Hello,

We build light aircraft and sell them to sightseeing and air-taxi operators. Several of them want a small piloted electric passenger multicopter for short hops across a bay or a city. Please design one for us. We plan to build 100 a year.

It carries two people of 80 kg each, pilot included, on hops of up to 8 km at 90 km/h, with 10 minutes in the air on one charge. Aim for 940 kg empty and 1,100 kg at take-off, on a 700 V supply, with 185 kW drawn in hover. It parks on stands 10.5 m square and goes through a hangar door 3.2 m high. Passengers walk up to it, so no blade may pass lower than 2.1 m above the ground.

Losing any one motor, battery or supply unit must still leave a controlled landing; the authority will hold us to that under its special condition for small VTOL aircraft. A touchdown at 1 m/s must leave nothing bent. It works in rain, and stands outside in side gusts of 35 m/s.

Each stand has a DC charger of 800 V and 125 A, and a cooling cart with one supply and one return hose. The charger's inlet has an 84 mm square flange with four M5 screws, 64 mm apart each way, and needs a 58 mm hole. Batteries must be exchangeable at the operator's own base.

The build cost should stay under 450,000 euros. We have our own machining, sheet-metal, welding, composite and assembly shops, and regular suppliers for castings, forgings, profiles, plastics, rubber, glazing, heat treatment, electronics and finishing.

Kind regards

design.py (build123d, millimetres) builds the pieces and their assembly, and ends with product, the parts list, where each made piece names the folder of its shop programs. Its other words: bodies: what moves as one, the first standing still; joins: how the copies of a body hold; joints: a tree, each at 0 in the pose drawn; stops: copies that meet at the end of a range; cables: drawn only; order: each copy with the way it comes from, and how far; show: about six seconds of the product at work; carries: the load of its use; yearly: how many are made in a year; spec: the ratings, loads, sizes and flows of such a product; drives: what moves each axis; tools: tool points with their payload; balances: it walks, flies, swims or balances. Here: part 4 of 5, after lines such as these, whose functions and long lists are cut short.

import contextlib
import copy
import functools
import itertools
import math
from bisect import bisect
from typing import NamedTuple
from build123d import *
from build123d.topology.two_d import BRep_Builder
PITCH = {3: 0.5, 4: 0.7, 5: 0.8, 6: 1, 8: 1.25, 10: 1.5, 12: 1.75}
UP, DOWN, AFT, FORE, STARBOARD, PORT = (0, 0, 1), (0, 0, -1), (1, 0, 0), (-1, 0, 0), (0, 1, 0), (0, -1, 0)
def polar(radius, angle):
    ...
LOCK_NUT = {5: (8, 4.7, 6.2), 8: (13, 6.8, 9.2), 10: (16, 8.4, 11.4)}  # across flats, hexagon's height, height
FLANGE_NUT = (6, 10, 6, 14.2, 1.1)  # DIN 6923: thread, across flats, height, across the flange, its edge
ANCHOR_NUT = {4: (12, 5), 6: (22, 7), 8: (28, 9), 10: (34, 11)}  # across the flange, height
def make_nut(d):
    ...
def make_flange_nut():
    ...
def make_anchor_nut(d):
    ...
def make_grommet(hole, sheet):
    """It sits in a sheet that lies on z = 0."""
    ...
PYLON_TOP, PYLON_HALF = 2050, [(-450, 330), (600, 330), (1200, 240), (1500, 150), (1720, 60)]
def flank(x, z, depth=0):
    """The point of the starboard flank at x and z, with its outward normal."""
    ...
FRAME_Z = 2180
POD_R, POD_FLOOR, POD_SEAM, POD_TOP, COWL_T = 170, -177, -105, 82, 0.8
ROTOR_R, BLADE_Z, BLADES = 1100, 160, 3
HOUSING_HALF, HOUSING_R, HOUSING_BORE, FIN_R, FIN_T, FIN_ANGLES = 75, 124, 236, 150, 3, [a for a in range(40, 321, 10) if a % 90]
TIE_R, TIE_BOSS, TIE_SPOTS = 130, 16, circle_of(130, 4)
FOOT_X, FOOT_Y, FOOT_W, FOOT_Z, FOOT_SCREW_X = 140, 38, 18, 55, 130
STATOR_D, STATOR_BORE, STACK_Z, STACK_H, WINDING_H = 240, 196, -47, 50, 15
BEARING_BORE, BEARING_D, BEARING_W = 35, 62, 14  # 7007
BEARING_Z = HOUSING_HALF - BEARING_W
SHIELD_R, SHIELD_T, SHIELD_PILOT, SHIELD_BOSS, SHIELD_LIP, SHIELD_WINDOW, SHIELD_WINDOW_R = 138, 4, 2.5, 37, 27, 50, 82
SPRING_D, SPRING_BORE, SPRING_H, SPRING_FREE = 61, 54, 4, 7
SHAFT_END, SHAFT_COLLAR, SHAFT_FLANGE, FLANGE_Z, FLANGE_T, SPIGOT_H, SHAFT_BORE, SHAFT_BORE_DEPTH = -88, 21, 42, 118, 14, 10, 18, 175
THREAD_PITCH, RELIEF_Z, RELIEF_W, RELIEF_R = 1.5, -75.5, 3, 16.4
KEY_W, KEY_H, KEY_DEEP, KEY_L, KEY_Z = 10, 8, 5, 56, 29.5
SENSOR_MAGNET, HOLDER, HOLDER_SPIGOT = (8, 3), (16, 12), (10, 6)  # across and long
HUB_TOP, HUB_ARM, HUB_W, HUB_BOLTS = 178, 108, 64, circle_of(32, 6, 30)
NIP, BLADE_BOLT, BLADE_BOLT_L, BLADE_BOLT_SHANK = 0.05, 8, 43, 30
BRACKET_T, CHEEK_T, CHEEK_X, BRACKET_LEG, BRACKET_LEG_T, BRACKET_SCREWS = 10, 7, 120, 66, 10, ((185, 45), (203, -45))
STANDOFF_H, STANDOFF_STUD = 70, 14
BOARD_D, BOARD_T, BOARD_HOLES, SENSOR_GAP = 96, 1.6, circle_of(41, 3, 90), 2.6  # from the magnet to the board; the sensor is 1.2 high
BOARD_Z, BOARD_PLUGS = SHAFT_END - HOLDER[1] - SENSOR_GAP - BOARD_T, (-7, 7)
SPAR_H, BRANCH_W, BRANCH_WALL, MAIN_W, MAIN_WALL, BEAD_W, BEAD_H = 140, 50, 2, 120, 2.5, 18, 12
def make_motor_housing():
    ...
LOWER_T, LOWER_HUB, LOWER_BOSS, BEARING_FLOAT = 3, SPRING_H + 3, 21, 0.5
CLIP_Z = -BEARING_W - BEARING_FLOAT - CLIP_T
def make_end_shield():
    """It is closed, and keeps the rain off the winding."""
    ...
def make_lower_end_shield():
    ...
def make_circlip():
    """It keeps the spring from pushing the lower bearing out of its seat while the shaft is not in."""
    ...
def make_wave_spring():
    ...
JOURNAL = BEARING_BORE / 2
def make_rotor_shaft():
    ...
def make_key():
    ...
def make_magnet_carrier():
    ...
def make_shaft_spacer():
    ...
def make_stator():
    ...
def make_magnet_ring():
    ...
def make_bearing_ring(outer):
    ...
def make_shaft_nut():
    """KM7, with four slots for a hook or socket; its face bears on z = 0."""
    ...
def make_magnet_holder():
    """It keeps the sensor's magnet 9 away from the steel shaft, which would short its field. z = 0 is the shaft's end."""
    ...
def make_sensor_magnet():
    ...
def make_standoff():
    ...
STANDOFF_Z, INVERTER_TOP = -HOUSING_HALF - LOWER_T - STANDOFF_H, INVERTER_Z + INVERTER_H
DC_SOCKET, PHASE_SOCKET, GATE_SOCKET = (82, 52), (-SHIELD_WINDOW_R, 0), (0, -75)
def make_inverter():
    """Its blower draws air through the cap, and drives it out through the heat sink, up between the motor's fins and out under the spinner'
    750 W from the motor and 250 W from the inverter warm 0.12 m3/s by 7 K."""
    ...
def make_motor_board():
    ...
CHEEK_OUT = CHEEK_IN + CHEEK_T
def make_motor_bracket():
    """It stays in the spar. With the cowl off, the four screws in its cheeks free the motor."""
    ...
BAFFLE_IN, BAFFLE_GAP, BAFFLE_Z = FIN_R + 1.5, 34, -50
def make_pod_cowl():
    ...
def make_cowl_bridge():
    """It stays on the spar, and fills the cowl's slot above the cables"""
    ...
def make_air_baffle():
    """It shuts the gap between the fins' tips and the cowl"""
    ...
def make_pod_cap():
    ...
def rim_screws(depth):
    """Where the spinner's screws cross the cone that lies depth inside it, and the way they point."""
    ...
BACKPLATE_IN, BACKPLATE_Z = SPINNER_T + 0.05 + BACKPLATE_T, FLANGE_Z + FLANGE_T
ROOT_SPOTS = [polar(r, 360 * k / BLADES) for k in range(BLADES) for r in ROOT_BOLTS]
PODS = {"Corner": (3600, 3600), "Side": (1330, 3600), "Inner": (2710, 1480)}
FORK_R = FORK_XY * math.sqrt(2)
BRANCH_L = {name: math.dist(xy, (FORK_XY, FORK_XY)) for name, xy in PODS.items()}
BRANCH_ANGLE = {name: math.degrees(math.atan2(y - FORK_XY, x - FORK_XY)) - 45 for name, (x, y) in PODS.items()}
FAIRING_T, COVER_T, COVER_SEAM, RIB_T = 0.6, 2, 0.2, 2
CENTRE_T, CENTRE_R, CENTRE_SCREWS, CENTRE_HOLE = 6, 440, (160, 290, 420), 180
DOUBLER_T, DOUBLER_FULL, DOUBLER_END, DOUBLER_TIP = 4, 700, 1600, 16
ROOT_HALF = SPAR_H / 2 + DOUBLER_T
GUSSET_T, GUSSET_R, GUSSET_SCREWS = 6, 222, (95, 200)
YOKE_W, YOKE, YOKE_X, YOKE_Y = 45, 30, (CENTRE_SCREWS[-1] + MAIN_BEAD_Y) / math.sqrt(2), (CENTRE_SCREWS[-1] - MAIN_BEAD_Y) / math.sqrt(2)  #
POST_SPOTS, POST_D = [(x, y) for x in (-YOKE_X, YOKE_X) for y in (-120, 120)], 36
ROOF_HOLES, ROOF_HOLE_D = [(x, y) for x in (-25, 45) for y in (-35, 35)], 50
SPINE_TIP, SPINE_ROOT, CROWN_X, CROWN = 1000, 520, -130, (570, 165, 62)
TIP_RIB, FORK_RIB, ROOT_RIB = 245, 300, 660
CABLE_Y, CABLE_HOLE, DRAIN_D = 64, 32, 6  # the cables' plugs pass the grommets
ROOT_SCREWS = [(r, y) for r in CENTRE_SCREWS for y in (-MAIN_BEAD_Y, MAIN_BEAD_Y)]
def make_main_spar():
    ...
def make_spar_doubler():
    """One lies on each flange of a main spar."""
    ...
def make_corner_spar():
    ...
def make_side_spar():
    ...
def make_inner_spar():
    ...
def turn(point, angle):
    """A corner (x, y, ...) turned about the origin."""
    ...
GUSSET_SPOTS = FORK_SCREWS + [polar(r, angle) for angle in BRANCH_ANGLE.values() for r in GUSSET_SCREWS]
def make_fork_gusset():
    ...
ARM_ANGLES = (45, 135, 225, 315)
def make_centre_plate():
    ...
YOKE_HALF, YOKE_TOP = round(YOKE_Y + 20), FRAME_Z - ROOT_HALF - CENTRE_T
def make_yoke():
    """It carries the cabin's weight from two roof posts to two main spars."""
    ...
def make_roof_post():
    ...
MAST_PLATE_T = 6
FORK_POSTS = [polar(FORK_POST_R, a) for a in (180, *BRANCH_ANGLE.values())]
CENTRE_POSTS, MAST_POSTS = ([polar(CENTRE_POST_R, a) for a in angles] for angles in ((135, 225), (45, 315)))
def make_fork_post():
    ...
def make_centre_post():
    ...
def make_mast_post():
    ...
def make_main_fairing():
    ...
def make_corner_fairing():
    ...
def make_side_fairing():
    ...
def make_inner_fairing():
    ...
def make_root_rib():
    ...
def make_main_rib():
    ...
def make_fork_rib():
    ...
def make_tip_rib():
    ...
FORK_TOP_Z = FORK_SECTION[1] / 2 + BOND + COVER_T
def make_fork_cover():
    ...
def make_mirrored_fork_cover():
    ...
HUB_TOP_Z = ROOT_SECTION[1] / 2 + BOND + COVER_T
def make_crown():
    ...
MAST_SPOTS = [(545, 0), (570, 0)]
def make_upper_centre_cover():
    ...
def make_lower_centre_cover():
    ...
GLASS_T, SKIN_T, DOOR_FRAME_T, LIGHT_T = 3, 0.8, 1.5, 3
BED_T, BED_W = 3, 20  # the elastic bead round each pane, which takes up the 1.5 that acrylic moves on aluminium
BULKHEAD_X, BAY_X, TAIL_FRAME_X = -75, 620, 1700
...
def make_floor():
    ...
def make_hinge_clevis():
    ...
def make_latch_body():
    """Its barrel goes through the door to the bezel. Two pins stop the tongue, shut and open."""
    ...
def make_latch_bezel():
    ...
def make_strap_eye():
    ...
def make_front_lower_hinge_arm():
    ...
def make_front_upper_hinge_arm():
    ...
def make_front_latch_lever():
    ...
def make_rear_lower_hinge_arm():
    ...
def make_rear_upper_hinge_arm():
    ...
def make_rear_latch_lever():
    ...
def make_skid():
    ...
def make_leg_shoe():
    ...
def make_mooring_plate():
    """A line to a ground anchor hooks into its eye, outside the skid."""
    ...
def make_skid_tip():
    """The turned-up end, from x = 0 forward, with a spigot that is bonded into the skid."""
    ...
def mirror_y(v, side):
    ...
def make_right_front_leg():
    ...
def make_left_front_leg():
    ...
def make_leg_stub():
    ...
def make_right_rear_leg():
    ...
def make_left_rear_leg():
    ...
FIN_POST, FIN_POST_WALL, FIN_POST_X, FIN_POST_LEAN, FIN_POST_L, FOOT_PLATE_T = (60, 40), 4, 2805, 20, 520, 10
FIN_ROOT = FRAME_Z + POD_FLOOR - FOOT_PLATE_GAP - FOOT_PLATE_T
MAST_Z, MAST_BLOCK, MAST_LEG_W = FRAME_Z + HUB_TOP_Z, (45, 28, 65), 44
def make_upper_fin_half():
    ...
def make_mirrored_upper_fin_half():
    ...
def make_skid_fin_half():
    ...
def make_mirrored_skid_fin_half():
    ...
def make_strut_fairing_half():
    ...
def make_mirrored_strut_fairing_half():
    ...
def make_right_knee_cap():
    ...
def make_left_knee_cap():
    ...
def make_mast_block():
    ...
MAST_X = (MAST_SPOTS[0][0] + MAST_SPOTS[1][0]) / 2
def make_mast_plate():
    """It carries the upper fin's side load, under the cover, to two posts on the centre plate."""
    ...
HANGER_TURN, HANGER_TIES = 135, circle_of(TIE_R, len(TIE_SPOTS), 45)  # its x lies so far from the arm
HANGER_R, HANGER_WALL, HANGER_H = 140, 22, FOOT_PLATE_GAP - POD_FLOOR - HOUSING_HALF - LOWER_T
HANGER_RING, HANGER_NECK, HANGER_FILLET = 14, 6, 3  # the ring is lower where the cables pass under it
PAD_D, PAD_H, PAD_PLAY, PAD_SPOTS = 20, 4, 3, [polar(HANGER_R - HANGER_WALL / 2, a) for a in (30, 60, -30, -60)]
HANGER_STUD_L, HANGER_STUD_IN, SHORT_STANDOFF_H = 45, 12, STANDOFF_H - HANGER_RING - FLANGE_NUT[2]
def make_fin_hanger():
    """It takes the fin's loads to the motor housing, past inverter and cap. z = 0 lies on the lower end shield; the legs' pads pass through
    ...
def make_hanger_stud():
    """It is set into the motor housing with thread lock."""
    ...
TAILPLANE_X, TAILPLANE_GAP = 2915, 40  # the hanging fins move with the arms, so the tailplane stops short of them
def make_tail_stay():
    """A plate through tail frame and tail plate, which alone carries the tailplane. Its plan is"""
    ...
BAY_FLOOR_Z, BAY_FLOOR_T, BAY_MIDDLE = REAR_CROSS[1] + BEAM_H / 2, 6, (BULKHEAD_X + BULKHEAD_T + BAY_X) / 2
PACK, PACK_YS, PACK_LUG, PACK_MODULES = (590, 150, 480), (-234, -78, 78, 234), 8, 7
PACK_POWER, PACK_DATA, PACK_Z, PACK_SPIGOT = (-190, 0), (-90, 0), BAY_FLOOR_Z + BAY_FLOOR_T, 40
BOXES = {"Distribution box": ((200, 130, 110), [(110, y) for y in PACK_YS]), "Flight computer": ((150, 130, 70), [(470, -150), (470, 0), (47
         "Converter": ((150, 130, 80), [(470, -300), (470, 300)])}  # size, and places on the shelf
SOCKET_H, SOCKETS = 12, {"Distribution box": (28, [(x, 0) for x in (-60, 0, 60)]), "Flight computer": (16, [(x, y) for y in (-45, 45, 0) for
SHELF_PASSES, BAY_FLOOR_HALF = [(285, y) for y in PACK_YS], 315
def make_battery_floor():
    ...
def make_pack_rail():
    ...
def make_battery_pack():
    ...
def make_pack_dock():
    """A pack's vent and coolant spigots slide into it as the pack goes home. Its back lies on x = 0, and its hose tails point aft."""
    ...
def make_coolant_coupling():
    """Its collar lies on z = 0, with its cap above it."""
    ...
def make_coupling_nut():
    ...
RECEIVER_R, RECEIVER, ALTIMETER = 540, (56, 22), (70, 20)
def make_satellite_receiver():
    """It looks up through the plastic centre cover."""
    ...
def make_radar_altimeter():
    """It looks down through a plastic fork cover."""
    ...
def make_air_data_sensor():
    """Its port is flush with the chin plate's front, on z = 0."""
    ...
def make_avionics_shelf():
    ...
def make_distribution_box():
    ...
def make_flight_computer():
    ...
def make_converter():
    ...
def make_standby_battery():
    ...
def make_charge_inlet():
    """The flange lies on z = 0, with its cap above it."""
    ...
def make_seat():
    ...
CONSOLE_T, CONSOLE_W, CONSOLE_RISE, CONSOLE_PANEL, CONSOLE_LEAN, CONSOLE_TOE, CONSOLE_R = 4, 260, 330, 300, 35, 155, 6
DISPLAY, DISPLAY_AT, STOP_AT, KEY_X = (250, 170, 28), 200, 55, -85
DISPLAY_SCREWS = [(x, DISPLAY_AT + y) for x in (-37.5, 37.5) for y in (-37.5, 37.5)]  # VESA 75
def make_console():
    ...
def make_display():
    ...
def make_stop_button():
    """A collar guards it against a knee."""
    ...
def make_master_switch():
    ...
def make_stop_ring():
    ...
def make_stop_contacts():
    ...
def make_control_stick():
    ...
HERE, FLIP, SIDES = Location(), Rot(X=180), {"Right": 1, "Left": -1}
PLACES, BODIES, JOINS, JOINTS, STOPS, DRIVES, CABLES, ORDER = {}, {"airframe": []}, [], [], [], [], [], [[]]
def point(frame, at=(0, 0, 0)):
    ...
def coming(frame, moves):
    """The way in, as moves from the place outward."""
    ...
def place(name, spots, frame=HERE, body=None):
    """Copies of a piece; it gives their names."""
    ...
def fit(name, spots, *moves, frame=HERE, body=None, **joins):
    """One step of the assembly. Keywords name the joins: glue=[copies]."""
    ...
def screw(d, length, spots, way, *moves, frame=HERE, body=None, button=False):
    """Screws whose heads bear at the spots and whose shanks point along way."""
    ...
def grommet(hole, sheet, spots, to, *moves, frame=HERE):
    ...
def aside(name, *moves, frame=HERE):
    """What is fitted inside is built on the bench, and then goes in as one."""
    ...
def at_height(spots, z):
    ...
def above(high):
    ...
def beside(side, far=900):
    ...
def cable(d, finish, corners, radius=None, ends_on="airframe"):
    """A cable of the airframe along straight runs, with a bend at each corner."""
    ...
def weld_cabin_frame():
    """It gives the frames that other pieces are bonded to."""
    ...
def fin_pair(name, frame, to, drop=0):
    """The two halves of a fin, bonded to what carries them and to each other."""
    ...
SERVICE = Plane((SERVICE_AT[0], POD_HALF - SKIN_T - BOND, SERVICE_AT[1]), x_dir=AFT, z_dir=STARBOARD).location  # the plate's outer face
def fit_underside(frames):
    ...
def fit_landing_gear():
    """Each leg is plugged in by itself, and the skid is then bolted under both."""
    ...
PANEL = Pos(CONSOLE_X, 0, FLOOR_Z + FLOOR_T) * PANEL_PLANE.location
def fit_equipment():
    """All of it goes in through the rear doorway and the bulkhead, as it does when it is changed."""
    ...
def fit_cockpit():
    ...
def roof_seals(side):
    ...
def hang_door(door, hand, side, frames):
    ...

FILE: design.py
def close_cabin(frames):
    """Sealant fills the seams and the gaps round the roof posts, and the cables are potted in the roof's and the bulkhead's grommets; it isn't drawn"""
    rings = frames["Tail frame"] + frames["Tail plate"]
    deck, keel = fit("Tail deck", HERE, above(400), glue=rings), fit("Tail strap", HERE, above(-400), glue=frames["Tail frame"])
    for (hand, side), flank_skin in zip(SIDES.items(), frames["Flank"]):
        fit(f"{hand} tail side", HERE, beside(side), glue=[flank_skin, *deck, *keel, *rings])
        fit(f"{hand} quarter window", HERE, beside(side), glue=[flank_skin])
    fit_equipment()
    noses = []
    for hand, side in SIDES.items():
        for door in ("Rear", "Front"):
            hang_door(door, hand, side, frames)
        noses += fit(f"{hand} nose", HERE, beside(side), glue=frames["Nose frame"] + frames["Screen hoop"] + frames["Chin plate"])
    strap = fit("Screen strap", HERE, above(400), glue=frames["Screen hoop"])
    screen = fit("Windscreen", HERE, tuple(SCREEN_PLANE.z_dir * 700), glue=noses + strap)
    for hand, side in SIDES.items():
        for level in LIGHT_FEEDS:
            fit(f"{hand} {level} light", HERE, beside(side), glue=screen)
        roof_seals(side)
    roof = fit("Roof", HERE, above(400), glue=strap + deck + frames["Flank"] + frames["Bulkhead"] + frames["Bay frame"])
    grommet(ROOF_HOLE_D, SKIN_T, [Pos(x, y, PYLON_TOP - BED_T - 0.15) for x, y in ROOF_HOLES], roof, above(50))


ARMS = {"front right": 135, "front left": 225, "rear right": 45, "rear left": 315}
BLADE_POSE = {"front right": (180, 200, 170), "front left": (211, 35, 185), "rear right": (0, 15, 10), "rear left": (0, 159, 0)}
SENSE = {"Corner": 1, "Side": -1, "Inner": -1}
SENSOR_ARMS = ("front right", "front left")


def arm_frame(arm):
    return Pos(Z=FRAME_Z) * Rot(Z=ARMS[arm])


def arm_hand(arm):
    return 1 if ARMS[arm] % 180 == 45 else -1


def fork_frame(arm):
    return arm_frame(arm) * Pos(X=FORK_R) * Rot(X=90 - 90 * arm_hand(arm))


def branch_frame(arm, pod):
    return arm_frame(arm) * Pos(X=FORK_R) * Rot(Z=arm_hand(arm) * BRANCH_ANGLE[pod])


def pod_frame(arm, pod):
    return branch_frame(arm, pod) * Pos(X=BRANCH_L[pod]) * Rot(Z=180)


def painted(name, white):
    return f"White {name.lower()}" if white else name


def fairing_pair(name, frame, ribs):
    upper = fit(name, HERE, above(300), frame=frame, glue=ribs)
    return upper + fit(name, FLIP, above(-300), frame=frame, glue=ribs + upper)


def bolt_plate(spots, up, thickness, frame):
    screw(10, 20 if thickness == GUSSET_T else 25, at_height(spots, up * (SPAR_H / 2 + thickness)), (0, 0, -up), frame=frame)


def branch_rib(name, x, run, frame, spar):
    plane = frame * Plane.YZ.offset(x).location
    rib = fit(name, HERE, above(run), frame=plane, glue=spar)
    grommet(CABLE_HOLE, RIB_T, [Pos(X=s * CABLE_Y) for s in (1, -1)], rib, above(20), (0, 150, 0), frame=plane)
    return rib


def build_rotor_frame():
    """The plates are bonded as well as bolted, so that no joint slips. It gives the spars and ribs of the branches."""
    ribs, branches, spars, doublers, centre = {}, {}, {}, {}, Pos(Z=FRAME_Z)
    with aside("rotor frame", above(400)):
        lower = fit("Centre plate", centre * Pos(Z=-ROOT_HALF - CENTRE_T))
        for arm in ARMS:
            frame = arm_frame(arm)
            with aside(f"{arm} main spar", above(300)):
                spars[arm] = fit("Main spar", frame)
                fit("Spar doubler", Pos(Z=-ROOT_HALF), above(-50), frame=frame, glue=spars[arm] + lower)
                doublers[arm], = fit("Spar doubler", Pos(Z=SPAR_H / 2), above(50), frame=frame, glue=spars[arm])
                ribs[arm] = fit("Root rib", Plane.YZ.offset(ROOT_RIB), (-ROOT_RIB, 0, 0), frame=frame, glue=spars[arm])
                ribs[arm] += fit("Main rib", Plane.YZ.offset(FORK_R - FORK_RIB), (FORK_RIB, 0, 0), frame=frame, glue=spars[arm])
        upper = fit("Centre plate", centre * Pos(Z=ROOT_HALF), above(100), glue=doublers.values())
        for arm in SENSOR_ARMS:
            fit("Satellite receiver", Pos(RECEIVER_R, 0, ROOT_HALF), above(50), frame=arm_frame(arm), glue=[doublers[arm]])
        spots = [turn(p, a) for a in ARM_ANGLES for p in ROOT_SCREWS]
        shared = [(x, y) for x, y in spots if math.isclose(abs(x), YOKE_X)]
        bolt_plate(spots, 1, DOUBLER_T + CENTRE_T, centre)
        bolt_plate([spot for spot in spots if spot not in shared], -1, DOUBLER_T + CENTRE_T, centre)
        fit("Yoke", [Plane((x, 0, YOKE_TOP - YOKE / 2), x_dir=STARBOARD, z_dir=UP) for x in (-YOKE_X, YOKE_X)], above(-100))
        screw(10, 55, at_height(shared, YOKE_TOP - YOKE), UP)
        for name, posts in (("Centre", CENTRE_POSTS), ("Mast", MAST_POSTS)):
            fit(f"{name} post", [Pos(x, y, ROOT_HALF + CENTRE_T) for x, y in posts], above(100), frame=centre, glue=upper)
        under = []
        for arm in ARMS:
            fork, beams = fork_frame(arm), [*spars[arm]]
            gussets = fit("Fork gusset", Pos(Z=-SPAR_H / 2 - GUSSET_T), above(-100), frame=fork, glue=beams)
            for pod in PODS:
                frame = branch_frame(arm, pod)
                with aside(f"{arm} {pod.lower()} spar", above(300), frame=fork):
                    spar = fit(f"{pod} spar", frame, glue=gussets)
                    branches[arm, pod] = spar, branch_rib("Fork rib", FORK_RIB, -FORK_RIB, frame, spar) + branch_rib("Tip rib", BRANCH_L[pod] - TIP_RIB, TIP_RIB, frame, spar)
                beams += spar
            gussets += fit("Fork gusset", Pos(Z=SPAR_H / 2), above(100), frame=fork, glue=beams)
            for up, gusset in zip((-1, 1), gussets):
                bolt_plate(GUSSET_SPOTS, up, GUSSET_T, fork)
                fit("Fork post", [Plane((x, y, up * (SPAR_H / 2 + GUSSET_T)), z_dir=(0, 0, up)) for x, y in FORK_POSTS], above(50 * up), frame=fork, glue=[gusset])
            if arm in SENSOR_ARMS:
                fit("Radar altimeter", Pos(Z=-SPAR_H / 2 - GUSSET_T) * FLIP, above(-50), frame=arm_frame(arm) * Pos(X=FORK_R), glue=[gussets[arm_hand(arm) < 0]])
            under += fairing_pair(painted("Main fairing", "rear" in arm), arm_frame(arm), ribs[arm])[1:]
        cover = fit("Lower centre cover", centre * FLIP * Rot(Z=45), above(-300), glue=under)
        grommet(ROOF_HOLE_D, COVER_T, [Pos(x, y, -HUB_TOP_Z) for x, y in ROOF_HOLES], cover, above(-50), frame=centre)
    screw(12, 50, at_height(POST_SPOTS, YOKE_TOP), DOWN, above(400))
    with aside("centre cover", above(400)):
        cover = fit("Upper centre cover", centre * Rot(Z=45))
        fit("Crown", Pos(CROWN_X, 0, MAST_Z), above(100), glue=cover)
        block = fit("Mast block", Pos(MAST_X, 0, MAST_Z), above(100))
        fit("Mast plate", Pos(Z=MAST_Z - COVER_T - MAST_PLATE_T), above(-200))
        screw(6, 20, at_height(MAST_SPOTS, MAST_Z - COVER_T - MAST_PLATE_T), UP, above(-200))
        fin_pair("Upper fin", Plane.XZ.location, block)
    for length, posts in ((12, CENTRE_POSTS), (20, MAST_POSTS)):
        screw(6, length, at_height(posts, MAST_Z), DOWN, button=True)
    return branches


def fit_fin_hanger(mount):
    """Its nuts are tightened to 9.5 N m, on thread lock; they hold the lower end shield too."""
    shield = mount * FLIP * Pos(Z=HOUSING_HALF + LOWER_T)
    fit("Hanger stud", [Pos(x, y, -LOWER_T) for x, y in HANGER_TIES], above(30), frame=shield)
    fit("Fin hanger", HERE, above(60), frame=shield)
    fit("Flange nut M6", [Pos(x, y, HANGER_RING) for x, y in HANGER_TIES], above(HANGER_H), frame=shield)
    fit("Short standoff", [Pos(x, y, STANDOFF_H - SHORT_STANDOFF_H) for x, y in HANGER_TIES], above(HANGER_H), frame=shield)


def build_motor(name, pod, rotor, fin_mount):
    """It gives the stator and the magnet ring."""
    housing = fit("Motor housing", pod)
    stator = fit("Stator", HERE, above(160), frame=pod, glue=housing)

    def bearing(end):
        rings = place("Bearing outer ring", Pos(Z=-BEARING_W), end) + place("Bearing inner ring", Pos(Z=-BEARING_W), end, name)
        ORDER[-1].append({"put": rings, **coming(end, [above(-30)])})
        return rings

    top, bottom = pod * Pos(Z=HOUSING_HALF), pod * FLIP * Pos(Z=HOUSING_HALF)
    with aside(f"{name} lower shield", above(40), frame=bottom):
        seat = fit("Lower end shield", bottom)
        fit("Wave spring", HERE, above(-30), frame=bottom)
        lower = bearing(bottom)[1:]
        fit("Circlip", Pos(Z=CLIP_Z), above(-30), frame=bottom, snap=seat)
    if fin_mount:
        fit_fin_hanger(fin_mount)
    else:
        fit("Standoff", [FLIP * Pos(x, y, HOUSING_HALF + LOWER_T) for x, y in TIE_SPOTS], above(-30), frame=pod)
    with aside(f"{name} core", above(200)):
        shaft = fit("Rotor shaft", rotor, body=name, press=lower)
        with aside(f"{name} upper shield", above(-200)):
            shield, (outer, inner) = fit("End shield", top), bearing(top)
        JOINS.extend([[outer, shield[0], "press"], [shaft[0], inner, "press"]])
        fit("Key", Pos(JOURNAL - KEY_DEEP, 0, KEY_Z), (200, 0, 0), frame=rotor, body=name)
        with aside(f"{name} magnets", above(-180)):
            carrier = fit("Magnet carrier", rotor, body=name)
            magnets = fit("Magnet ring", Pos(Z=STACK_Z), above(100), frame=rotor, body=name, glue=carrier)
        fit("Shaft spacer", Pos(Z=-BEARING_Z), above(-130), frame=rotor, body=name)
    screw(6, 16, at_height(TIE_SPOTS, HOUSING_HALF + SHIELD_T), DOWN, above(80), frame=pod)
    fit("Shaft nut", FLIP * Pos(Z=HOUSING_HALF), above(-60), frame=rotor, body=name)
    holder = fit("Magnet holder", Pos(Z=SHAFT_END), above(-40), frame=rotor, body=name, glue=shaft)
    fit("Sensor magnet", Pos(Z=SHAFT_END - HOLDER[1]), above(-40), frame=rotor, body=name, glue=holder)
    return stator + magnets


def lift_unit(arm, kind):
    """Its name, the frames of its pod and its rotor, and whether it is white."""
    pod = pod_frame(arm, kind)
    return f"{arm} {kind.lower()} rotor", pod, Pos(pod.position) * Rot(Z=BLADE_POSE[arm][list(PODS).index(kind)]), "rear" in arm and kind == "Inner"

def fit_pod(arm, kind, spar, ribs):
    name, pod, rotor, white = lift_unit(arm, kind)
    fin_mount = pod * Rot(Z=-HANGER_TURN * arm_hand(arm)) if white else None
    fit("Motor bracket", HERE, (-120, 0, 0), frame=pod, glue=spar)
    for side in SIDES.values():
        screw(8, 12, [(x, side * BRANCH_W / 2, z) for x, z in BRACKET_SCREWS], (0, -side, 0), beside(side, 150), frame=pod)
    fit(painted("Cowl bridge", white), HERE, above(100), frame=pod, glue=spar)
    with aside(f"{name} motor", (-120, 0, 0), frame=pod):
        motor = build_motor(name, pod, rotor, fin_mount)
    for side in SIDES.values():
        screw(8, 25, [(FOOT_SCREW_X, side * CHEEK_OUT, z) for z in (-FOOT_Z, FOOT_Z)], (0, -side, 0), beside(side, 150), frame=pod)
    with aside(f"{name} inverter", above(-100)):
        fit("Inverter", pod)
        fit("Motor board", Pos(Z=BOARD_Z), above(30), frame=pod)
        screw(3, 8, at_height(BOARD_HOLES, BOARD_Z + BOARD_T), DOWN, frame=pod)
    with aside(f"{name} cowl", above(-300)):
        cap = fit(painted("Pod cap", white), (fin_mount if white else pod) * Pos(Z=POD_FLOOR + COWL_T))
        cowl = fit(painted("Pod cowl", white), HERE, above(50), frame=pod, weld=cap)
        fit("Air baffle", Pos(Z=BAFFLE_Z), above(200), frame=pod, weld=cowl)
    screw(6, 40, at_height(TIE_SPOTS, POD_FLOOR), UP, frame=pod, button=True)
    if white:
        with aside(f"{name} fin root", above(-100)):
            foot = fit("Fin foot", fin_mount * Pos(Z=FIN_ROOT - FRAME_Z))
            aft, down = polar(1, FIN_POST_LEAN)
            post = fit("Fin post", Plane((FIN_POST_X, pod.position.Y, FIN_ROOT), x_dir=(down, 0, -aft), z_dir=(aft, 0, down)), above(-50), weld=foot)
        screw(8, 25, at_height(PAD_SPOTS, FIN_ROOT - FRAME_Z), UP, frame=fin_mount, button=True)
        fin_pair("Hanging fin", Pos(Y=pod.position.Y) * Plane.XZ.location, post, 100)
    DRIVES.append({"joint": name, "by": motor, "rated": 125, "peak": 200, "speed": 11400})
    fairing_pair(painted(f"{kind} fairing", white), branch_frame(arm, kind), ribs)


def fit_propeller(arm, kind):
    name, pod, rotor, white = lift_unit(arm, kind)
    turning, sense = {"frame": rotor, "body": name}, SENSE[kind] * arm_hand(arm)
    with aside(f"{name} backplate", above(80)):
        backplate = fit("Backplate", Pos(Z=BACKPLATE_Z) * FLIP, **turning)
        for spot, way in rim_screws(BACKPLATE_IN + 0.12):
            fit("Anchor nut M4", Plane(spot, z_dir=way), tuple(Vector(way) * 12), above(-40), glue=backplate, **turning)
    with aside(f"{name} propeller", above(60)):
        fit("Lower hub", Pos(Z=BLADE_Z), **turning)
        fit(f"{'Left' if sense > 0 else 'Right'}-turning blade", [Pos(Z=BLADE_Z) * Rot(Z=360 * k / BLADES) for k in range(BLADES)], above(50), **turning)
        fit("Upper hub", Pos(Z=BLADE_Z) * FLIP, above(50), **turning)
        fit("Blade bolt", [Pos(x, y, HUB_TOP) for x, y in ROOT_SPOTS], above(50), **turning)
    screw(8, 60, at_height(HUB_BOLTS, HUB_TOP), DOWN, **turning)
    fit(painted("Spinner", white), HERE, above(150), **turning)
    for spot, way in rim_screws(0):
        screw(4, 10, [spot], way, button=True, **turning)
    JOINTS.append({"name": name, "type": "hinge", "on": "airframe", "moves": name, "at": point(pod), "axis": [0, 0, sense]})


def fit_lift(frames):
    branches = build_rotor_frame()
    for arm in ARMS:
        for kind in PODS:
            fit_pod(arm, kind, *branches[arm, kind])
            wire_lift_unit(arm, kind)
        for name, spot, up in (("Fork cover", HERE, 1), ("Mirrored fork cover", FLIP, -1)):
            fit(painted(name, "rear" in arm), spot, above(300 * up), frame=fork_frame(arm))
            screw(6, 12, at_height(FORK_POSTS, up * FORK_TOP_Z), (0, 0, -up), frame=fork_frame(arm), button=True)
    fit("Tailplane", Plane((TAILPLANE_X, 0, TAILPLANE_Z), x_dir=PORT, z_dir=UP), (700, 0, 0), weld=frames["Tail stay"])
    for arm, kind in itertools.product(ARMS, PODS):
        fit_propeller(arm, kind)


POWER, DATA = "orange rubber", "black rubber"
BOX_TOP = {name: SHELF_Z + size[2] for name, (size, _) in BOXES.items()}


def socket(name, box, k):
    (x, y), (u, v) = BOXES[name][1][box], SOCKETS[name][1][k]
    return x + u, y + v, BOX_TOP[name] + SOCKET_H


def up_to_frame(arm, start, high, spread, angle, level):
    """From a socket, through the arm's hole in the roof, to a level in the rotor frame."""
    x, y, _ = Vector(ROOF_HOLES[-("rear" in arm)][0], (1 if "right" in arm else -1) * ROOF_HOLES[-1][1]) + Vector(*polar(spread, angle))
    return [start, (*start[:2], high), (x, y, high + 80), (x, y, FRAME_Z + level)]


def wire_lift_unit(arm, kind):
    k, place_of_arm = list(PODS).index(kind), list(ARMS).index(arm)
    pod, main, level = pod_frame(arm, kind), arm_frame(arm), 22 * (k - 1)
    box = place_of_arm if kind == "Corner" else len(ARMS) - 1 - place_of_arm  # a box feeds one corner rotor, and two rotors of the arm opposite
    plug_z = BOARD_Z + BOARD_T + 2.2
    runs = [(14, POWER, 1, 0, up_to_frame(arm, socket("Distribution box", box, k), 1640 + 16 * k, 9, 120 * k + 30, level),
             [(139, 72, 0), (139, 72, -112), (DC_SOCKET[0] + 13, DC_SOCKET[1] + 4, -112)])]
    for channel, (off, y) in enumerate(zip((-4.2, 4.2), BOARD_PLUGS)):
        start = socket("Flight computer", (k + channel) % len(PODS), place_of_arm + len(ARMS) * channel)
        runs.append((8, DATA, -1, off, up_to_frame(arm, start, 1700 + 16 * k, 17, 120 * k - 45 + 30 * channel, level + off),
                     [(139 + off, off - 70, off), (139 + off, off - 70, plug_z), (85, y, plug_z), (BOARD_D / 2 - 3, y, plug_z)]))
    for d, finish, hand, off, start, ending in runs:
        lane = -hand * 22
        cable(d, finish, [*start, point(main, (260, lane, level + off)), point(main, (FORK_R - 55, lane, level + off)),
                          *(point(pod, (BRANCH_L[kind] - r, hand * y, z + off)) for r, y, z in ((75, 41, level), (150, CABLE_Y, level), (250, CABLE_Y, 0), (BRANCH_L[kind] - 215, CABLE_Y, 0))),
                          *(point(pod, p) for p in ending)])
    winding = (-STATOR_BORE / 2 - 4, 0, STACK_Z - WINDING_H + 2)
    cable(14, POWER, [point(pod, p) for p in ((*PHASE_SOCKET, INVERTER_TOP + 12), winding)])
    cable(3, DATA, [point(pod * Rot(Z=-60), p) for p in ((2 - BOARD_D / 2, 0, plug_z), (*PHASE_SOCKET, plug_z), (*PHASE_SOCKET, -72), winding)])
    cable(1.5, "grey plastic", [point(pod, p) for p in ((0, GATE_SOCKET[1] + 11, plug_z - 5), (0, GATE_SOCKET[1] + 18, plug_z - 5), (0, -BOARD_D / 2 - 3, plug_z), (0, 3 - BOARD_D / 2, plug_z))])


def wire_sensors():
    for k, arm in enumerate(SENSOR_ARMS):
        main, over = arm_frame(arm), ROOT_HALF + CENTRE_T + 4
        cable(4, DATA, [*up_to_frame(arm, socket("Flight computer", k, 8), 1760, 19, 90, over), point(main, (120, 17, over)), point(main, (RECEIVER_R - 22, 17, over))])
        cable(4, DATA, [*up_to_frame(arm, socket("Flight computer", k + 1, 9), 1770, 19, 210, -42), point(main, (260, 0, -42)), point(main, (FORK_R, 0, -42)), point(main, (FORK_R, 0, -SPAR_H / 2 - GUSSET_T))])


def wire_battery_bay():
    pack_top, (box_x, _), (computer_x, _) = PACK_Z + PACK[2] + 24, BOXES["Distribution box"][1][0], BOXES["Flight computer"][1][0]
    box_back, box_half, computer_front, computer_half = box_x + 100, 65, computer_x - 75, 65
    tails, headers = BAY_X + DOCK[0], [(760, DOCK_Z - 70), (800, DOCK_Z - 70)]
    for k, (y, (pass_x, _), (vent_x, vent_y, vent_z)) in enumerate(zip(PACK_YS, SHELF_PASSES, VENT_HOLES[::-1] + VENT_HOLES)):
        power, data = (BAY_MIDDLE + spot[0] for spot in (PACK_POWER, PACK_DATA))
        for lead in (y - 7, y + 7):
            cable(12, POWER, [(power, lead, pack_top), (power, lead, pack_top + 58), (pass_x - 7, lead, pack_top + 58), (pass_x - 7, lead, SHELF_Z + 70), (box_back, lead, SHELF_Z + 70)])
        cable(6, DATA, [(data, y, pack_top), (data, y, pack_top + 25), (pass_x + 12, y, pack_top + 25), (pass_x + 12, y, SHELF_Z + 95), (box_back, y, SHELF_Z + 95)])
        for side, (_, computer_y) in zip((-1, 1), BOXES["Flight computer"][1][k // 2:]):
            cable(6, DATA, [(box_back, y + side * 40, SHELF_Z + 50), (pass_x + 30, y + side * 40, SHELF_Z + 50), (computer_front - 35, computer_y + 12 * k - 18, SHELF_Z + 50), (computer_front, computer_y + 12 * k - 18, SHELF_Z + 50)])
        vent_y = math.copysign(vent_y, y)
        cable(26, "stainless steel", [(tails, y, DOCK_Z), (900, y, DOCK_Z), (vent_x - 180, vent_y, vent_z + 80), (vent_x, vent_y, vent_z)])
        for (off, _), (x, z) in zip(DOCK_PORTS[1:], headers):
            cable(14, "blue rubber", [(tails, y + off, DOCK_Z), (x, y + off, DOCK_Z), (x, y + off, z)])
    for (x, z), (off, _), coupling in zip(headers, DOCK_PORTS[1:], COUPLINGS):
        end = point(SERVICE, (*coupling, -35))
        cable(14, "blue rubber", [(x, PACK_YS[0] + off, z), (x, PACK_YS[-1] + 40, z), (x + 30, 215, end[2]), (end[0], 215, end[2]), end])
    for box, (_, y) in zip((0, -1), BOXES["Converter"][1]):
        cable(12, POWER, [(box_back, y - math.copysign(12, y), SHELF_Z + 25), (computer_front, y - math.copysign(12, y), SHELF_Z + 25)])
    for off in (-8, 8):
        x, y, z = point(SERVICE, (INLET_AT[0] + off, 0, -55))
        cable(12, POWER, [(x, y, z), (x, 130, z), (700, 130, 1060 + off), (700, 340, 1130 + off), (560 + off, 340, 1130 + off), (160 + 2 * off, 440, 1300), (160 + 2 * off, 440, SHELF_Z + 70),
                          (160 + 2 * off, PACK_YS[-1] + box_half, SHELF_Z + 70)])
    for (a, b), x in itertools.product(itertools.pairwise(PACK_YS), (box_x + 30, box_x + 50)):
        cable(12, POWER, [(x, a + box_half, SHELF_Z + 35), (x, b - box_half, SHELF_Z + 35)])
    for (x, a), (_, b) in itertools.pairwise(sorted(BOXES["Flight computer"][1] + BOXES["Converter"][1])):
        cable(8, DATA, [(x, a + computer_half, SHELF_Z + 35), (x, b - computer_half, SHELF_Z + 35)])
    for a, b in itertools.pairwise(PACK_YS):
        for x in (box_x - 50, box_x - 30):
            cable(6, DATA, [(x, a + box_half, SHELF_Z + 35), (x, b - box_half, SHELF_Z + 35)])


def wire_cabin():
    (box_x, _), (computer_x, _) = BOXES["Distribution box"][1][0], BOXES["Flight computer"][1][0]
    lanes = {side: itertools.product((0, -10, 10), repeat=2) for side in SIDES.values()}

    def aft_to_shelf(side, start, ending, z=SHELF_Z + 35):
        """Under the floor, through the bulkhead and the bay beam, and up past the shelf's edge."""
        u, v = next(lanes[side])
        y, low, x = side * (BULKHEAD_PASS[0] + v), BULKHEAD_PASS[1] + u, BAY_WAY_X + u
        cable(6, DATA, [*start, (-1300, side * (110 + v), 490 + u), (-900, side * (110 + v), 490 + u), (-300, y, low), (x, y, low), (x, side * 120, REAR_CROSS[1] + v), (x, side * (440 + v), REAR_CROSS[1] + v),
                        (x, side * (440 + v), z), *ending])

    def to_box(side, start, x, y):
        aft_to_shelf(side, start, [(x, side * 420, SHELF_Z + 35), (x, side * y, SHELF_Z + 35)])

    def to_computer(side, start, computer, k):
        x, y, z = socket("Flight computer", computer, k)
        aft_to_shelf(side, start, [(x, side * 380, z + 70), (x, y, z + 70), (x, y, z)], z + 70)

    def from_panel(side, x, y, deep, off=0):
        return [point(PANEL, (x, y, -deep)), point(PANEL, (x, y, -90)), (-2030, side * 150 + off, 880), (-1990, side * 150 + off, 720), (-1990, side * 110 + off, 510)]

    deck, converter_side = FLOOR_Z + FLOOR_T, BOXES["Converter"][1][1][1] + 65
    for side in SIDES.values():
        to_box(side, from_panel(side, side * 5, STOP_AT, 47), box_x - 40, PACK_YS[-1] + 65)
        to_box(side, from_panel(side, KEY_X + side * 5, STOP_AT, 47, 10), computer_x - 30, converter_side)
        head, lower = (mirror_y(flank(x, z, -GLASS_T)[0], side) for x, z in LIGHT_FEEDS.values())
        inward = Vector(0, -side * 50)
        cable(4, DATA, [tuple(p) for p in (lower, lower + inward, head + inward + Vector(-10, 0), head + Vector(-2, 0))])
        to_box(side, [tuple(head + Vector(2, 0)), tuple(head + inward + Vector(2, 0)), (-2080, side * 140, 560), (-2000, side * 130, 520)], computer_x + 25, converter_side)
    to_computer(-1, from_panel(-1, 0, DISPLAY_AT, 0, -10), 0, 10)
    probe = CHIN_PLANE.from_local_coords((0, height_on(CHIN_PLANE, PROBE_Z), CHIN_T + 11)) + CHIN_PLANE.y_dir * 16
    to_computer(-1, [tuple(probe), tuple(probe + CHIN_PLANE.y_dir * 90), (-1960, -90, 500)], 1, 10)
    for k, off in enumerate((-7, 0, 7)):
        x, y = STICK_PASS[0] + 3.5 - 7 * (k == 1), STICK_Y + off / 2 * (k != 1)
        to_computer(1, [(STICK_X - 32, y, deck + 50 + 8 * k), (x, y, deck + 50 + 8 * k), (x, y, 470 - 8 * k), (x + 20, 110, 470 - 8 * k)], k, 11)
    top = deck + STANDBY[2] + SOCKET_H
    cable(8, DATA, [(STANDBY_X, 40, top), (STANDBY_X, 40, top + 50), (-1880, -160, top + 50), (-2000, -160, 860), point(PANEL, (KEY_X, STOP_AT - 12, -100)), point(PANEL, (KEY_X, STOP_AT - 12, -47))])


SKIN_TOLERANCE = 0.05


def copies(name, piece):
    """The piece at each of its places. Its large doubly curved faces are given to the skins' tolerance."""
    piece = copy.deepcopy(piece)
    for face in piece.faces():
        if face.geom_type in (GeomType.BSPLINE, GeomType.REVOLUTION, GeomType.TORUS, GeomType.SPHERE) and face.area > 5000:
            for corner in face.vertices():
                BRep_Builder().UpdateVertex(corner.wrapped, SKIN_TOLERANCE)
    return [spot * piece for spot in PLACES[name]]


# ---------------------------------------------------------------- what each piece is made of
ALLOY, SHEET, STRONG, STEEL = "aluminium 6061-T6", "aluminium 5052-H32", "aluminium 7075-T6", "alloy steel 42CrMo4"
BARE, WHITE_PAINT, BLACK_PAINT, GLAZING = "aluminium", "#f1eff5 paint", "#1c1c21 paint", "#24222c plastic"
WHITE_PLASTIC, BLACK_PLASTIC = "#f1eff5 plastic", "#1c1c21 plastic"


def folder_of(name):
    """A white piece shares its folder with the black one; only the white pods' caps have a shape of their own."""
    return (name if name == "White pod cap" else name.removeprefix("White ")).lower().replace(" ", "_").replace("-", "_")


def both(*names):
    return [f"{hand} {name}" for name in names for hand in SIDES]


def halves_of(*names):
    return [half for name in names for half in (f"{name} half", f"Mirrored {name.lower()} half")]


MADE = [
    (ALLOY, BARE, ["Pillar tube", "Bulkhead post", "Keel splice", "Pack rail", "Door pillar", "Nose frame", "Bulkhead", "Bay frame", "Tail frame", "Floor", "Roof beam", "Longeron", "Battery floor", "Hinge clevis",
                   "Roof post", "Fork post", "Centre post", "Mast post", "Main spar", "Corner spar", "Side spar", "Inner spar",
                   "Root rib", "Main rib", "Fork rib", "Tip rib", "Mast block", "Mast plate", "Fin post", "Motor housing", "End shield", "Magnet carrier", "Shaft spacer", "Motor bracket",
                   "Lower end shield", "Magnet holder", "Spar doubler", "Roof tie", "Front sleeve", "Rear sleeve", *both("front sill"), "Rear sill", "Front step", "Rear step", "Fin hanger"]),
    (SHEET, BARE, ["Keel beam", "Bay beam", "Avionics shelf", "Air baffle"]),
    ("stainless steel 304", "stainless steel", ["Hatch"]),
    ("silicone", "red rubber", ["Hatch gasket"]),
    (STRONG, "anodised aluminium", ["Centre plate", "Fork gusset", "Yoke"]),
    (SHEET, "black anodised aluminium", ["Backplate"]),
    (STRONG, "black anodised aluminium", ["Lower hub", "Upper hub"]),
    (STEEL, "steel", ["Rotor shaft"]),
    (STEEL, BLACK_PAINT, ["Leg stub", *both("front leg"), "Leg shoe", "Front cross tube", "Rear cross tube"]),
    (STEEL, WHITE_PAINT, both("rear leg")),
    (STRONG, BLACK_PAINT, ["Left-turning blade", "Right-turning blade"]),
    (ALLOY, BLACK_PAINT, ["Skid", "Mooring plate", "Screen hoop", "Tail stay", "Front lower hinge arm", "Front upper hinge arm", "Rear lower hinge arm", "Rear upper hinge arm"]),
    (ALLOY, WHITE_PAINT, ["Tail plate", "Tailplane", "Fin foot"]),
    (SHEET, BLACK_PAINT, [*both("nose", "bay belly", "front door frame", "rear door frame"), "Screen strap", "Chin plate", "Service plate", "Console", "Cowl bridge", "Pod cowl", "Pod cap", "Main fairing", "Corner fairing", "Side fairing", "Inner fairing"]),
    (SHEET, WHITE_PAINT, [*both("belly", "flank", "tail side", "front door skin", "rear door skin"), "Roof", "Tail deck", "Belly strap", "Tail strap", "Crown", "White cowl bridge", "White pod cowl", "White pod cap", "White main fairing", "White inner fairing",
                          *halves_of("Hanging fin", "Upper fin", "Skid fin", "Strut fairing")]),
    ("ASA", BLACK_PLASTIC, ["Spinner", "Fork cover", "Mirrored fork cover"]),
    ("ASA", WHITE_PLASTIC, ["White spinner", "White fork cover", "White mirrored fork cover", "Upper centre cover", "Lower centre cover"]),
    ("PA12", BLACK_PLASTIC, ["Skid tip"]),
    ("PA12", WHITE_PLASTIC, both("knee cap")),
    ("FR4", "green plastic", ["Motor board"]),
]


def bought(what, material, finish, grams, *threads):
    return {"bought": what, "material": material, "finish": finish, "grams": grams, **({"threads": list(threads)} if threads else {})}


def thread(d, start, end, pitch=None, male=False):
    return {"male": male, "d": d, "pitch": pitch or PITCH[d], "from": list(start), "to": list(end)}


MOTOR = "frameless permanent-magnet motor 240 x 50, 700 V, 22 kW, 125 N m, 200 N m peak, with winding thermistor"
BEARING, STOP = "sealed angular contact ball bearing 7007, 35 x 62 x 14", "latching red mushroom stop switch with guard collar, for a 22 mm hole, two NO contacts"
MASTER, COUPLING = "key switch 28 V 25 A, OFF, GROUND, FLIGHT, for a 22 mm hole, two poles", "dry-break coolant coupling with cap and bulkhead nut M22x1.5"
GLASS = "curved and tinted acrylic glass, 3 mm, with a moulded-on polyurethane bead 20 x 3, trimmed by its supplier"
LATCH, LIGHT = "quarter-turn door latch with detent, inside lever and outside key socket", "LED light bar 28 V 10 W behind a curved opal lens"
BOUGHT = {
    "Stator": bought(MOTOR, "steel", "copper", 6700),
    "Magnet ring": bought(MOTOR, "steel", "steel", 1940),
    "Bearing outer ring": bought(BEARING, "steel", "steel", 90),
    "Bearing inner ring": bought(BEARING, "steel", "steel", 65),
    "Key": bought("parallel key DIN6885 A 10 x 8 x 56", "steel", "steel", 34),
    "Wave spring": bought(f"nested wave spring {SPRING_D} x {SPRING_BORE}, free height {SPRING_FREE}, 700 N at {SPRING_H}", "stainless spring steel 301", "steel", 11),
    "Circlip": {**bought("bore circlip DIN 472 62 x 2, groove 65 x 2.15", "spring steel", "blackened steel", 12), "flexible": True},
    "Blade bolt": bought("close-tolerance cap bolt M8 x 43, 12.9, with a ground shank of 30", "steel", "blackened steel", 23, thread(BLADE_BOLT, (0, 0, -BLADE_BOLT_SHANK), (0, 0, -BLADE_BOLT_L), male=True)),
    "Shaft nut": bought("self-locking shaft nut KM7, M35x1.5", "steel", "steel", 53, thread(BEARING_BORE, (0, 0, 0), (0, 0, 8), THREAD_PITCH)),
    "Sensor magnet": bought("diametrically magnetised encoder magnet N35H, 8 x 3", "steel", "nickel", 1.1),
    "Standoff": bought("hexagon standoff M6 x 70, male and female", "steel", "zinc steel", 48, thread(6, (0, 0, 0), (0, 0, -STANDOFF_STUD), male=True),
                       thread(6, (0, 0, STANDOFF_H), (0, 0, STANDOFF_H - 15))),
    "Short standoff": bought(f"hexagon standoff M6 x {SHORT_STANDOFF_H}, female at both ends", "steel", "zinc steel", 27, thread(6, (0, 0, 0), (0, 0, 15)),
                             thread(6, (0, 0, SHORT_STANDOFF_H), (0, 0, SHORT_STANDOFF_H - 15))),
    "Hanger stud": bought(f"stud bolt DIN 976 M6 x {HANGER_STUD_L}, class 8.8, with thread lock", "steel", "zinc steel", 8,
                          thread(6, (0, 0, HANGER_STUD_L - HANGER_STUD_IN), (0, 0, -HANGER_STUD_IN), male=True)),
    "Flange nut M6": bought("flange nut M6, smooth, class 8, zinc plated, DIN 6923", "steel", "zinc steel", 3.8, thread(6, (0, 0, 0), (0, 0, FLANGE_NUT[2]))),
    "Inverter": bought("sealed SiC inverter power stage 800 V, 80 A, 35 kW, with its own blower of 60 W", "aluminium", "aluminium", 2200, *(thread(3, (x, y, BOARD_Z), (x, y, BOARD_Z - 9)) for x, y in BOARD_HOLES)),
    "Battery pack": bought("lithium-ion battery pack 700 V 14 kWh 130 A with management board, thermistors, fuse, contactors, cold plates, vent and two lifting eyes", "aluminium", "dark grey paint", 62000),
    "Pack dock": bought("blind-mate dock with a sealed vent socket and two dry-break coolant sockets", "aluminium", "aluminium", 380, *(thread(6, (0, y, 0), (-14, y, 0)) for y in DOCK_SCREWS)),
    "Coolant coupling": bought(COUPLING, "aluminium", "blue paint", 60, thread(COUPLING_D, (0, 0, -14), (0, 0, -0.5), 1.5, True)),
    "Coupling nut": bought(COUPLING, "aluminium", "aluminium", 7, thread(COUPLING_D, (0, 0, -SERVICE_T - 6), (0, 0, -SERVICE_T), 1.5)),
    "Distribution box": bought("high-voltage distribution unit 800 V with latching contactors, pre-charge, insulation monitor, three 63 A fuses, two fused bus ties and a fused auxiliary port",
                               "aluminium", "aluminium", 2500),
    "Standby battery": bought("LiFePO4 battery 26 V 13 Ah with protection, thermistor, charge control and a 25 A fuse", "aluminium", "dark grey paint", 3100),
    "Flight computer": bought("flight control computer 28 V 15 W with inertial unit, magnetometer, barometer and isolated CAN ports", "aluminium", "black paint", 1100),
    "Satellite receiver": bought("GNSS receiver with antenna and CAN, 28 V 1 W", "pa6", "white plastic", 60),
    "Radar altimeter": bought("radar altimeter 24 GHz with CAN, 28 V 2 W", "pa6", "black plastic", 110),
    "Air data sensor": bought("heated flush air data sensor with CAN, 28 V 15 W", "aluminium", "black paint", 35),
    "Converter": bought("DC-DC converter 700 V to 28 V, 600 W, with fused outputs", "aluminium", "aluminium", 1800),
    "Charge inlet": bought("DC charge inlet 800 V 125 A with cap and interlock contact", "pa6", "black plastic", 450),
    "Seat": bought("crashworthy helicopter seat with harness", "foam", "dark grey plastic", 8500),
    "Display": bought("flight display 10 inch 28 V 20 W, VESA 75", "aluminium", "black plastic", 1100, *(thread(4, (x, y - DISPLAY_AT, 0), (x, y - DISPLAY_AT, 10)) for x, y in DISPLAY_SCREWS)),
    "Control stick": bought("triplex fly-by-wire side stick 28 V 2 W on a pedestal", "aluminium", "black plastic", 1600),
    "Stop button": bought(STOP, "pa6", "red plastic", 28, thread(22, (0, 0, -13), (0, 0, -0.5), 1.5, True)),
    "Stop button ring": bought(STOP, "pa6", "grey plastic", 4, thread(22, (0, 0, -CONSOLE_T - 6), (0, 0, -CONSOLE_T), 1.5)),
    "Stop button contacts": bought(STOP, "pa6", "grey plastic", 28),
    "Master switch": bought(MASTER, "pa6", "black plastic", 40, thread(22, (0, 0, -13), (0, 0, -0.5), 1.5, True)),
    "Master switch ring": bought(MASTER, "pa6", "grey plastic", 4, thread(22, (0, 0, -CONSOLE_T - 6), (0, 0, -CONSOLE_T), 1.5)),
    "Master switch contacts": bought(MASTER, "pa6", "grey plastic", 35),
    "Latch body": bought(LATCH, "aluminium", "aluminium", 40, thread(LATCH_BARREL, (0, 0, BEZEL_Z - BEZEL_T), (0, 0, 0), 1, True)),
    "Latch bezel": bought("bezel nut M16x1", "steel", WHITE_PAINT, 7, thread(LATCH_BARREL, (0, 0, -BEZEL_T), (0, 0, 0), 1)),
    "Strap eye": bought("bonded eye, base 28", "aluminium", "aluminium", 5),
    "Front latch lever": bought(LATCH, "aluminium", "red paint", 90),
    "Rear latch lever": bought(LATCH, "aluminium", "red paint", 95),
    "Windscreen": bought(GLASS, "acrylic", GLAZING, 8700),
    **{name: bought(GLASS, "acrylic", GLAZING, grams) for pane, grams in (("front", 2650), ("rear", 2150), ("quarter", 1300)) for name in both(f"{pane} window")},
    **{name: bought(LIGHT, "acrylic", "white plastic", 200) for name in both("head light", "lower light")},
    **{f"Lock nut M{d}": {"bought": f"ISO7040 M{d}"} for d in LOCK_NUT},
    **{f"Anchor nut M{d}": bought(f"bonded self-locking anchor nut M{d}", "steel", "zinc steel", round(d ** 3 / 45, 1), thread(d, (0, 0, 0), (0, 0, high))) for d, (_, high) in ANCHOR_NUT.items()},
}

if __name__ == "__main__":
    cabin_frames = weld_cabin_frame()
    fit_cockpit()
    fit_underside(cabin_frames)
    fit_landing_gear()
    close_cabin(cabin_frames)
    fit_lift(cabin_frames)
    wire_sensors()
    wire_battery_bay()
    wire_cabin()
    assembly = Compound(children=[
        *copies("Floor", make_floor()),  # Floor
        *copies("Keel beam", make_keel_beam()),  # Keel beam
        *copies("Door pillar", make_door_pillar()),  # Door pillar
        *copies("Pillar tube", make_pillar_tube()),  # Pillar tube
        *copies("Nose frame", make_nose_frame()),  # Nose frame
        *copies("Bulkhead", make_bulkhead()),  # Bulkhead
        *copies("Bulkhead post", make_bulkhead_post()),  # Bulkhead post
        *copies("Bay beam", make_bay_beam()),  # Bay beam
        *copies("Keel splice", make_keel_splice()),  # Keel splice
        *copies("Roof tie", make_roof_tie()),  # Roof tie
        *copies("Front sleeve", make_front_sleeve()),  # Front sleeve
        *copies("Rear sleeve", make_rear_sleeve()),  # Rear sleeve
        *copies("Right front sill", make_right_front_sill()),  # Right front sill
        *copies("Left front sill", make_left_front_sill()),  # Left front sill
        *copies("Rear sill", make_rear_sill()),  # Rear sill
        *copies("Front step", make_front_step()),  # Front step
        *copies("Rear step", make_rear_step()),  # Rear step
        *copies("Battery floor", make_battery_floor()),  # Battery floor
        *copies("Pack rail", make_pack_rail()),  # Pack rail
        *copies("Bay frame", make_bay_frame()),  # Bay frame
        *copies("Avionics shelf", make_avionics_shelf()),  # Avionics shelf
        *copies("Roof beam", make_roof_beam()),  # Roof beam
        *copies("Roof post", make_roof_post()),  # Roof post
        *copies("Longeron", make_longeron()),  # Longeron
        *copies("Tail frame", make_tail_frame()),  # Tail frame
        *copies("Tail plate", make_tail_plate()),  # Tail plate
        *copies("Tail stay", make_tail_stay()),  # Tail stay
        *copies("Front cross tube", make_front_cross_tube()),  # Front cross tube
        *copies("Rear cross tube", make_rear_cross_tube()),  # Rear cross tube
        *copies("Pack dock", make_pack_dock()),  # Pack dock
        *copies("Anchor nut M6", make_anchor_nut(6)),  # Anchor nut M6
        *copies("Grommet 50x2", make_grommet(50, 2)),  # Grommet 50x2
        *copies("Grommet 50x3", make_grommet(50, 3)),  # Grommet 50x3
        *copies("Anchor nut M8", make_anchor_nut(8)),  # Anchor nut M8
        *copies("Grommet 32x4", make_grommet(32, 4)),  # Grommet 32x4
        *copies("Seat", make_seat()),  # Seat
        *copies("Console", make_console()),  # Console
        *copies("Display", make_display()),  # Display
        *copies("Stop button", make_stop_button()),  # Stop button
        *copies("Stop button ring", make_stop_ring()),  # Stop button ring
        *copies("Stop button contacts", make_stop_contacts()),  # Stop button contacts
        *copies("Master switch", make_master_switch()),  # Master switch
        *copies("Master switch ring", make_stop_ring()),  # Master switch ring
        *copies("Master switch contacts", make_stop_contacts()),  # Master switch contacts
        *copies("Standby battery", make_standby_battery()),  # Standby battery
        *copies("Control stick", make_control_stick()),  # Control stick
        *copies("Right belly", make_right_belly()),  # Right belly
        *copies("Right bay belly", make_right_bay_belly()),  # Right bay belly
        *copies("Left belly", make_left_belly()),  # Left belly
        *copies("Left bay belly", make_left_bay_belly()),  # Left bay belly
        *copies("Belly strap", make_belly_strap()),  # Belly strap
        *copies("Chin plate", make_chin_plate()),  # Chin plate
        *copies("Air data sensor", make_air_data_sensor()),  # Air data sensor
        *copies("Service plate", make_service_plate()),  # Service plate
        *copies("Coolant coupling", make_coolant_coupling()),  # Coolant coupling
        *copies("Coupling nut", make_coupling_nut()),  # Coupling nut
        *copies("Skid", make_skid()),  # Skid
        *copies("Skid tip", make_skid_tip()),  # Skid tip
        *copies("Mooring plate", make_mooring_plate()),  # Mooring plate

        *copies("Right front leg", make_right_front_leg()),  # Right front leg
        *copies("Leg stub", make_leg_stub()),  # Leg stub
        *copies("Leg shoe", make_leg_shoe()),  # Leg shoe
        *copies("Anchor nut M10", make_anchor_nut(10)),  # Anchor nut M10
        *copies("Right rear leg", make_right_rear_leg()),  # Right rear leg
        *copies("Strut fairing half", make_strut_fairing_half()),  # Strut fairing half
        *copies("Mirrored strut fairing half", make_mirrored_strut_fairing_half()),  # Mirrored strut fairing half
        *copies("Skid fin half", make_skid_fin_half()),  # Skid fin half
        *copies("Mirrored skid fin half", make_mirrored_skid_fin_half()),  # Mirrored skid fin half
        *copies("Right knee cap", make_right_knee_cap()),  # Right knee cap
        *copies("Lock nut M10", make_nut(10)),  # Lock nut M10
        *copies("Left front leg", make_left_front_leg()),  # Left front leg
        *copies("Left rear leg", make_left_rear_leg()),  # Left rear leg
        *copies("Left knee cap", make_left_knee_cap()),  # Left knee cap
        *copies("Right flank", make_right_flank()),  # Right flank
        *copies("Right tail side", make_right_tail_side()),  # Right tail side
        *copies("Right quarter window", make_right_quarter_window()),  # Right quarter window
        *copies("Left flank", make_left_flank()),  # Left flank
        *copies("Left tail side", make_left_tail_side()),  # Left tail side
        *copies("Left quarter window", make_left_quarter_window()),  # Left quarter window
        *copies("Converter", make_converter()),  # Converter
        *copies("Flight computer", make_flight_computer()),  # Flight computer
        *copies("Distribution box", make_distribution_box()),  # Distribution box
        *copies("Battery pack", make_battery_pack()),  # Battery pack
        *copies("Hatch", make_hatch()),  # Hatch
        *copies("Hatch gasket", make_hatch_gasket()),  # Hatch gasket
        *copies("Charge inlet", make_charge_inlet()),  # Charge inlet
        *copies("Lock nut M5", make_nut(5)),  # Lock nut M5
        *copies("Strap eye", make_strap_eye()),  # Strap eye
        *copies("Hinge clevis", make_hinge_clevis()),  # Hinge clevis
        *copies("Right rear door frame", make_right_rear_door_frame()),  # Right rear door frame
        *copies("Rear lower hinge arm", make_rear_lower_hinge_arm()),  # Rear lower hinge arm
        *copies("Rear upper hinge arm", make_rear_upper_hinge_arm()),  # Rear upper hinge arm
        *copies("Right rear door skin", make_right_rear_door_skin()),  # Right rear door skin
        *copies("Right rear window", make_right_rear_window()),  # Right rear window
        *copies("Lock nut M8", make_nut(8)),  # Lock nut M8
        *copies("Latch body", make_latch_body()),  # Latch body
        *copies("Rear latch lever", make_rear_latch_lever()),  # Rear latch lever
        *copies("Latch bezel", make_latch_bezel()),  # Latch bezel
        *copies("Right front door frame", make_right_front_door_frame()),  # Right front door frame
        *copies("Front lower hinge arm", make_front_lower_hinge_arm()),  # Front lower hinge arm
        *copies("Front upper hinge arm", make_front_upper_hinge_arm()),  # Front upper hinge arm
        *copies("Right front door skin", make_right_front_door_skin()),  # Right front door skin
        *copies("Right front window", make_right_front_window()),  # Right front window
        *copies("Front latch lever", make_front_latch_lever()),  # Front latch lever
        *copies("Right nose", make_right_nose()),  # Right nose
        *copies("Left rear door frame", make_left_rear_door_frame()),  # Left rear door frame
        *copies("Left rear door skin", make_left_rear_door_skin()),  # Left rear door skin
        *copies("Left rear window", make_left_rear_window()),  # Left rear window
        *copies("Left front door frame", make_left_front_door_frame()),  # Left front door frame
        *copies("Left front door skin", make_left_front_door_skin()),  # Left front door skin
        *copies("Left front window", make_left_front_window()),  # Left front window
        *copies("Left nose", make_left_nose()),  # Left nose
        *copies("Windscreen", make_windscreen()),  # Windscreen
        *copies("Screen strap", make_screen_strap()),  # Screen strap
        *copies("Screen hoop", make_screen_hoop()),  # Screen hoop
        *copies("Right head light", make_right_head_light()),  # Right head light
        *copies("Right lower light", make_right_lower_light()),  # Right lower light
        *copies("Left head light", make_left_head_light()),  # Left head light
        *copies("Left lower light", make_left_lower_light()),  # Left lower light
        *copies("Roof", make_roof()),  # Roof
        *copies("Tail deck", make_tail_deck()),  # Tail deck
        *copies("Tail strap", make_tail_strap()),  # Tail strap
        *copies("Grommet 50x0.8", make_grommet(50, 0.8)),  # Grommet 50x0.8
        *copies("Centre plate", make_centre_plate()),  # Centre plate
        *copies("Main spar", make_main_spar()),  # Main spar
        *copies("Spar doubler", make_spar_doubler()),  # Spar doubler
        *copies("Satellite receiver", make_satellite_receiver()),  # Satellite receiver
        *copies("Radar altimeter", make_radar_altimeter()),  # Radar altimeter
        *copies("Root rib", make_root_rib()),  # Root rib
        *copies("Main rib", make_main_rib()),  # Main rib
        *copies("Yoke", make_yoke()),  # Yoke
        *copies("Centre post", make_centre_post()),  # Centre post
        *copies("Mast post", make_mast_post()),  # Mast post
        *copies("Fork gusset", make_fork_gusset()),  # Fork gusset
        *copies("Corner spar", make_corner_spar()),  # Corner spar
        *copies("Fork rib", make_fork_rib()),  # Fork rib
        *copies("Grommet 32x2", make_grommet(32, 2)),  # Grommet 32x2
        *copies("Tip rib", make_tip_rib()),  # Tip rib
        *copies("Side spar", make_side_spar()),  # Side spar
        *copies("Inner spar", make_inner_spar()),  # Inner spar
        *copies("Fork post", make_fork_post()),  # Fork post
        *copies("Main fairing", make_main_fairing()),  # Main fairing
        *copies("White main fairing", make_main_fairing()),  # White main fairing
        *copies("Lower centre cover", make_lower_centre_cover()),  # Lower centre cover
        *copies("Upper centre cover", make_upper_centre_cover()),  # Upper centre cover
        *copies("Crown", make_crown()),  # Crown
        *copies("Mast block", make_mast_block()),  # Mast block
        *copies("Mast plate", make_mast_plate()),  # Mast plate
        *copies("Upper fin half", make_upper_fin_half()),  # Upper fin half
        *copies("Mirrored upper fin half", make_mirrored_upper_fin_half()),  # Mirrored upper fin half
        *copies("Motor housing", make_motor_housing()),  # Motor housing
        *copies("Stator", make_stator()),  # Stator
        *copies("End shield", make_end_shield()),  # End shield
        *copies("Lower end shield", make_lower_end_shield()),  # Lower end shield
        *copies("Wave spring", make_wave_spring()),  # Wave spring
        *copies("Circlip", make_circlip()),  # Circlip
        *copies("Bearing outer ring", make_bearing_ring(True)),  # Bearing outer ring
        *copies("Bearing inner ring", make_bearing_ring(False)),  # Bearing inner ring
        *copies("Standoff", make_standoff()),  # Standoff
        *copies("Rotor shaft", make_rotor_shaft()),  # Rotor shaft
        *copies("Key", make_key()),  # Key
        *copies("Magnet carrier", make_magnet_carrier()),  # Magnet carrier
        *copies("Magnet ring", make_magnet_ring()),  # Magnet ring
        *copies("Shaft spacer", make_shaft_spacer()),  # Shaft spacer
        *copies("Shaft nut", make_shaft_nut()),  # Shaft nut
        *copies("Magnet holder", make_magnet_holder()),  # Magnet holder
        *copies("Sensor magnet", make_sensor_magnet()),  # Sensor magnet
        *copies("Motor bracket", make_motor_bracket()),  # Motor bracket
        *copies("Inverter", make_inverter()),  # Inverter
        *copies("Motor board", make_motor_board()),  # Motor board
        *copies("Pod cap", make_pod_cap()),  # Pod cap
        *copies("Pod cowl", make_pod_cowl()),  # Pod cowl
        *copies("Cowl bridge", make_cowl_bridge()),  # Cowl bridge
        *copies("White cowl bridge", make_cowl_bridge()),  # White cowl bridge
        *copies("Air baffle", make_air_baffle()),  # Air baffle
        *copies("Corner fairing", make_corner_fairing()),  # Corner fairing
        *copies("Side fairing", make_side_fairing()),  # Side fairing
        *copies("Inner fairing", make_inner_fairing()),  # Inner fairing
        *copies("Fork cover", make_fork_cover()),  # Fork cover
        *copies("Mirrored fork cover", make_mirrored_fork_cover()),  # Mirrored fork cover
        *copies("Hanger stud", make_hanger_stud()),  # Hanger stud
        *copies("Fin hanger", make_fin_hanger()),  # Fin hanger
        *copies("Flange nut M6", make_flange_nut()),  # Flange nut M6
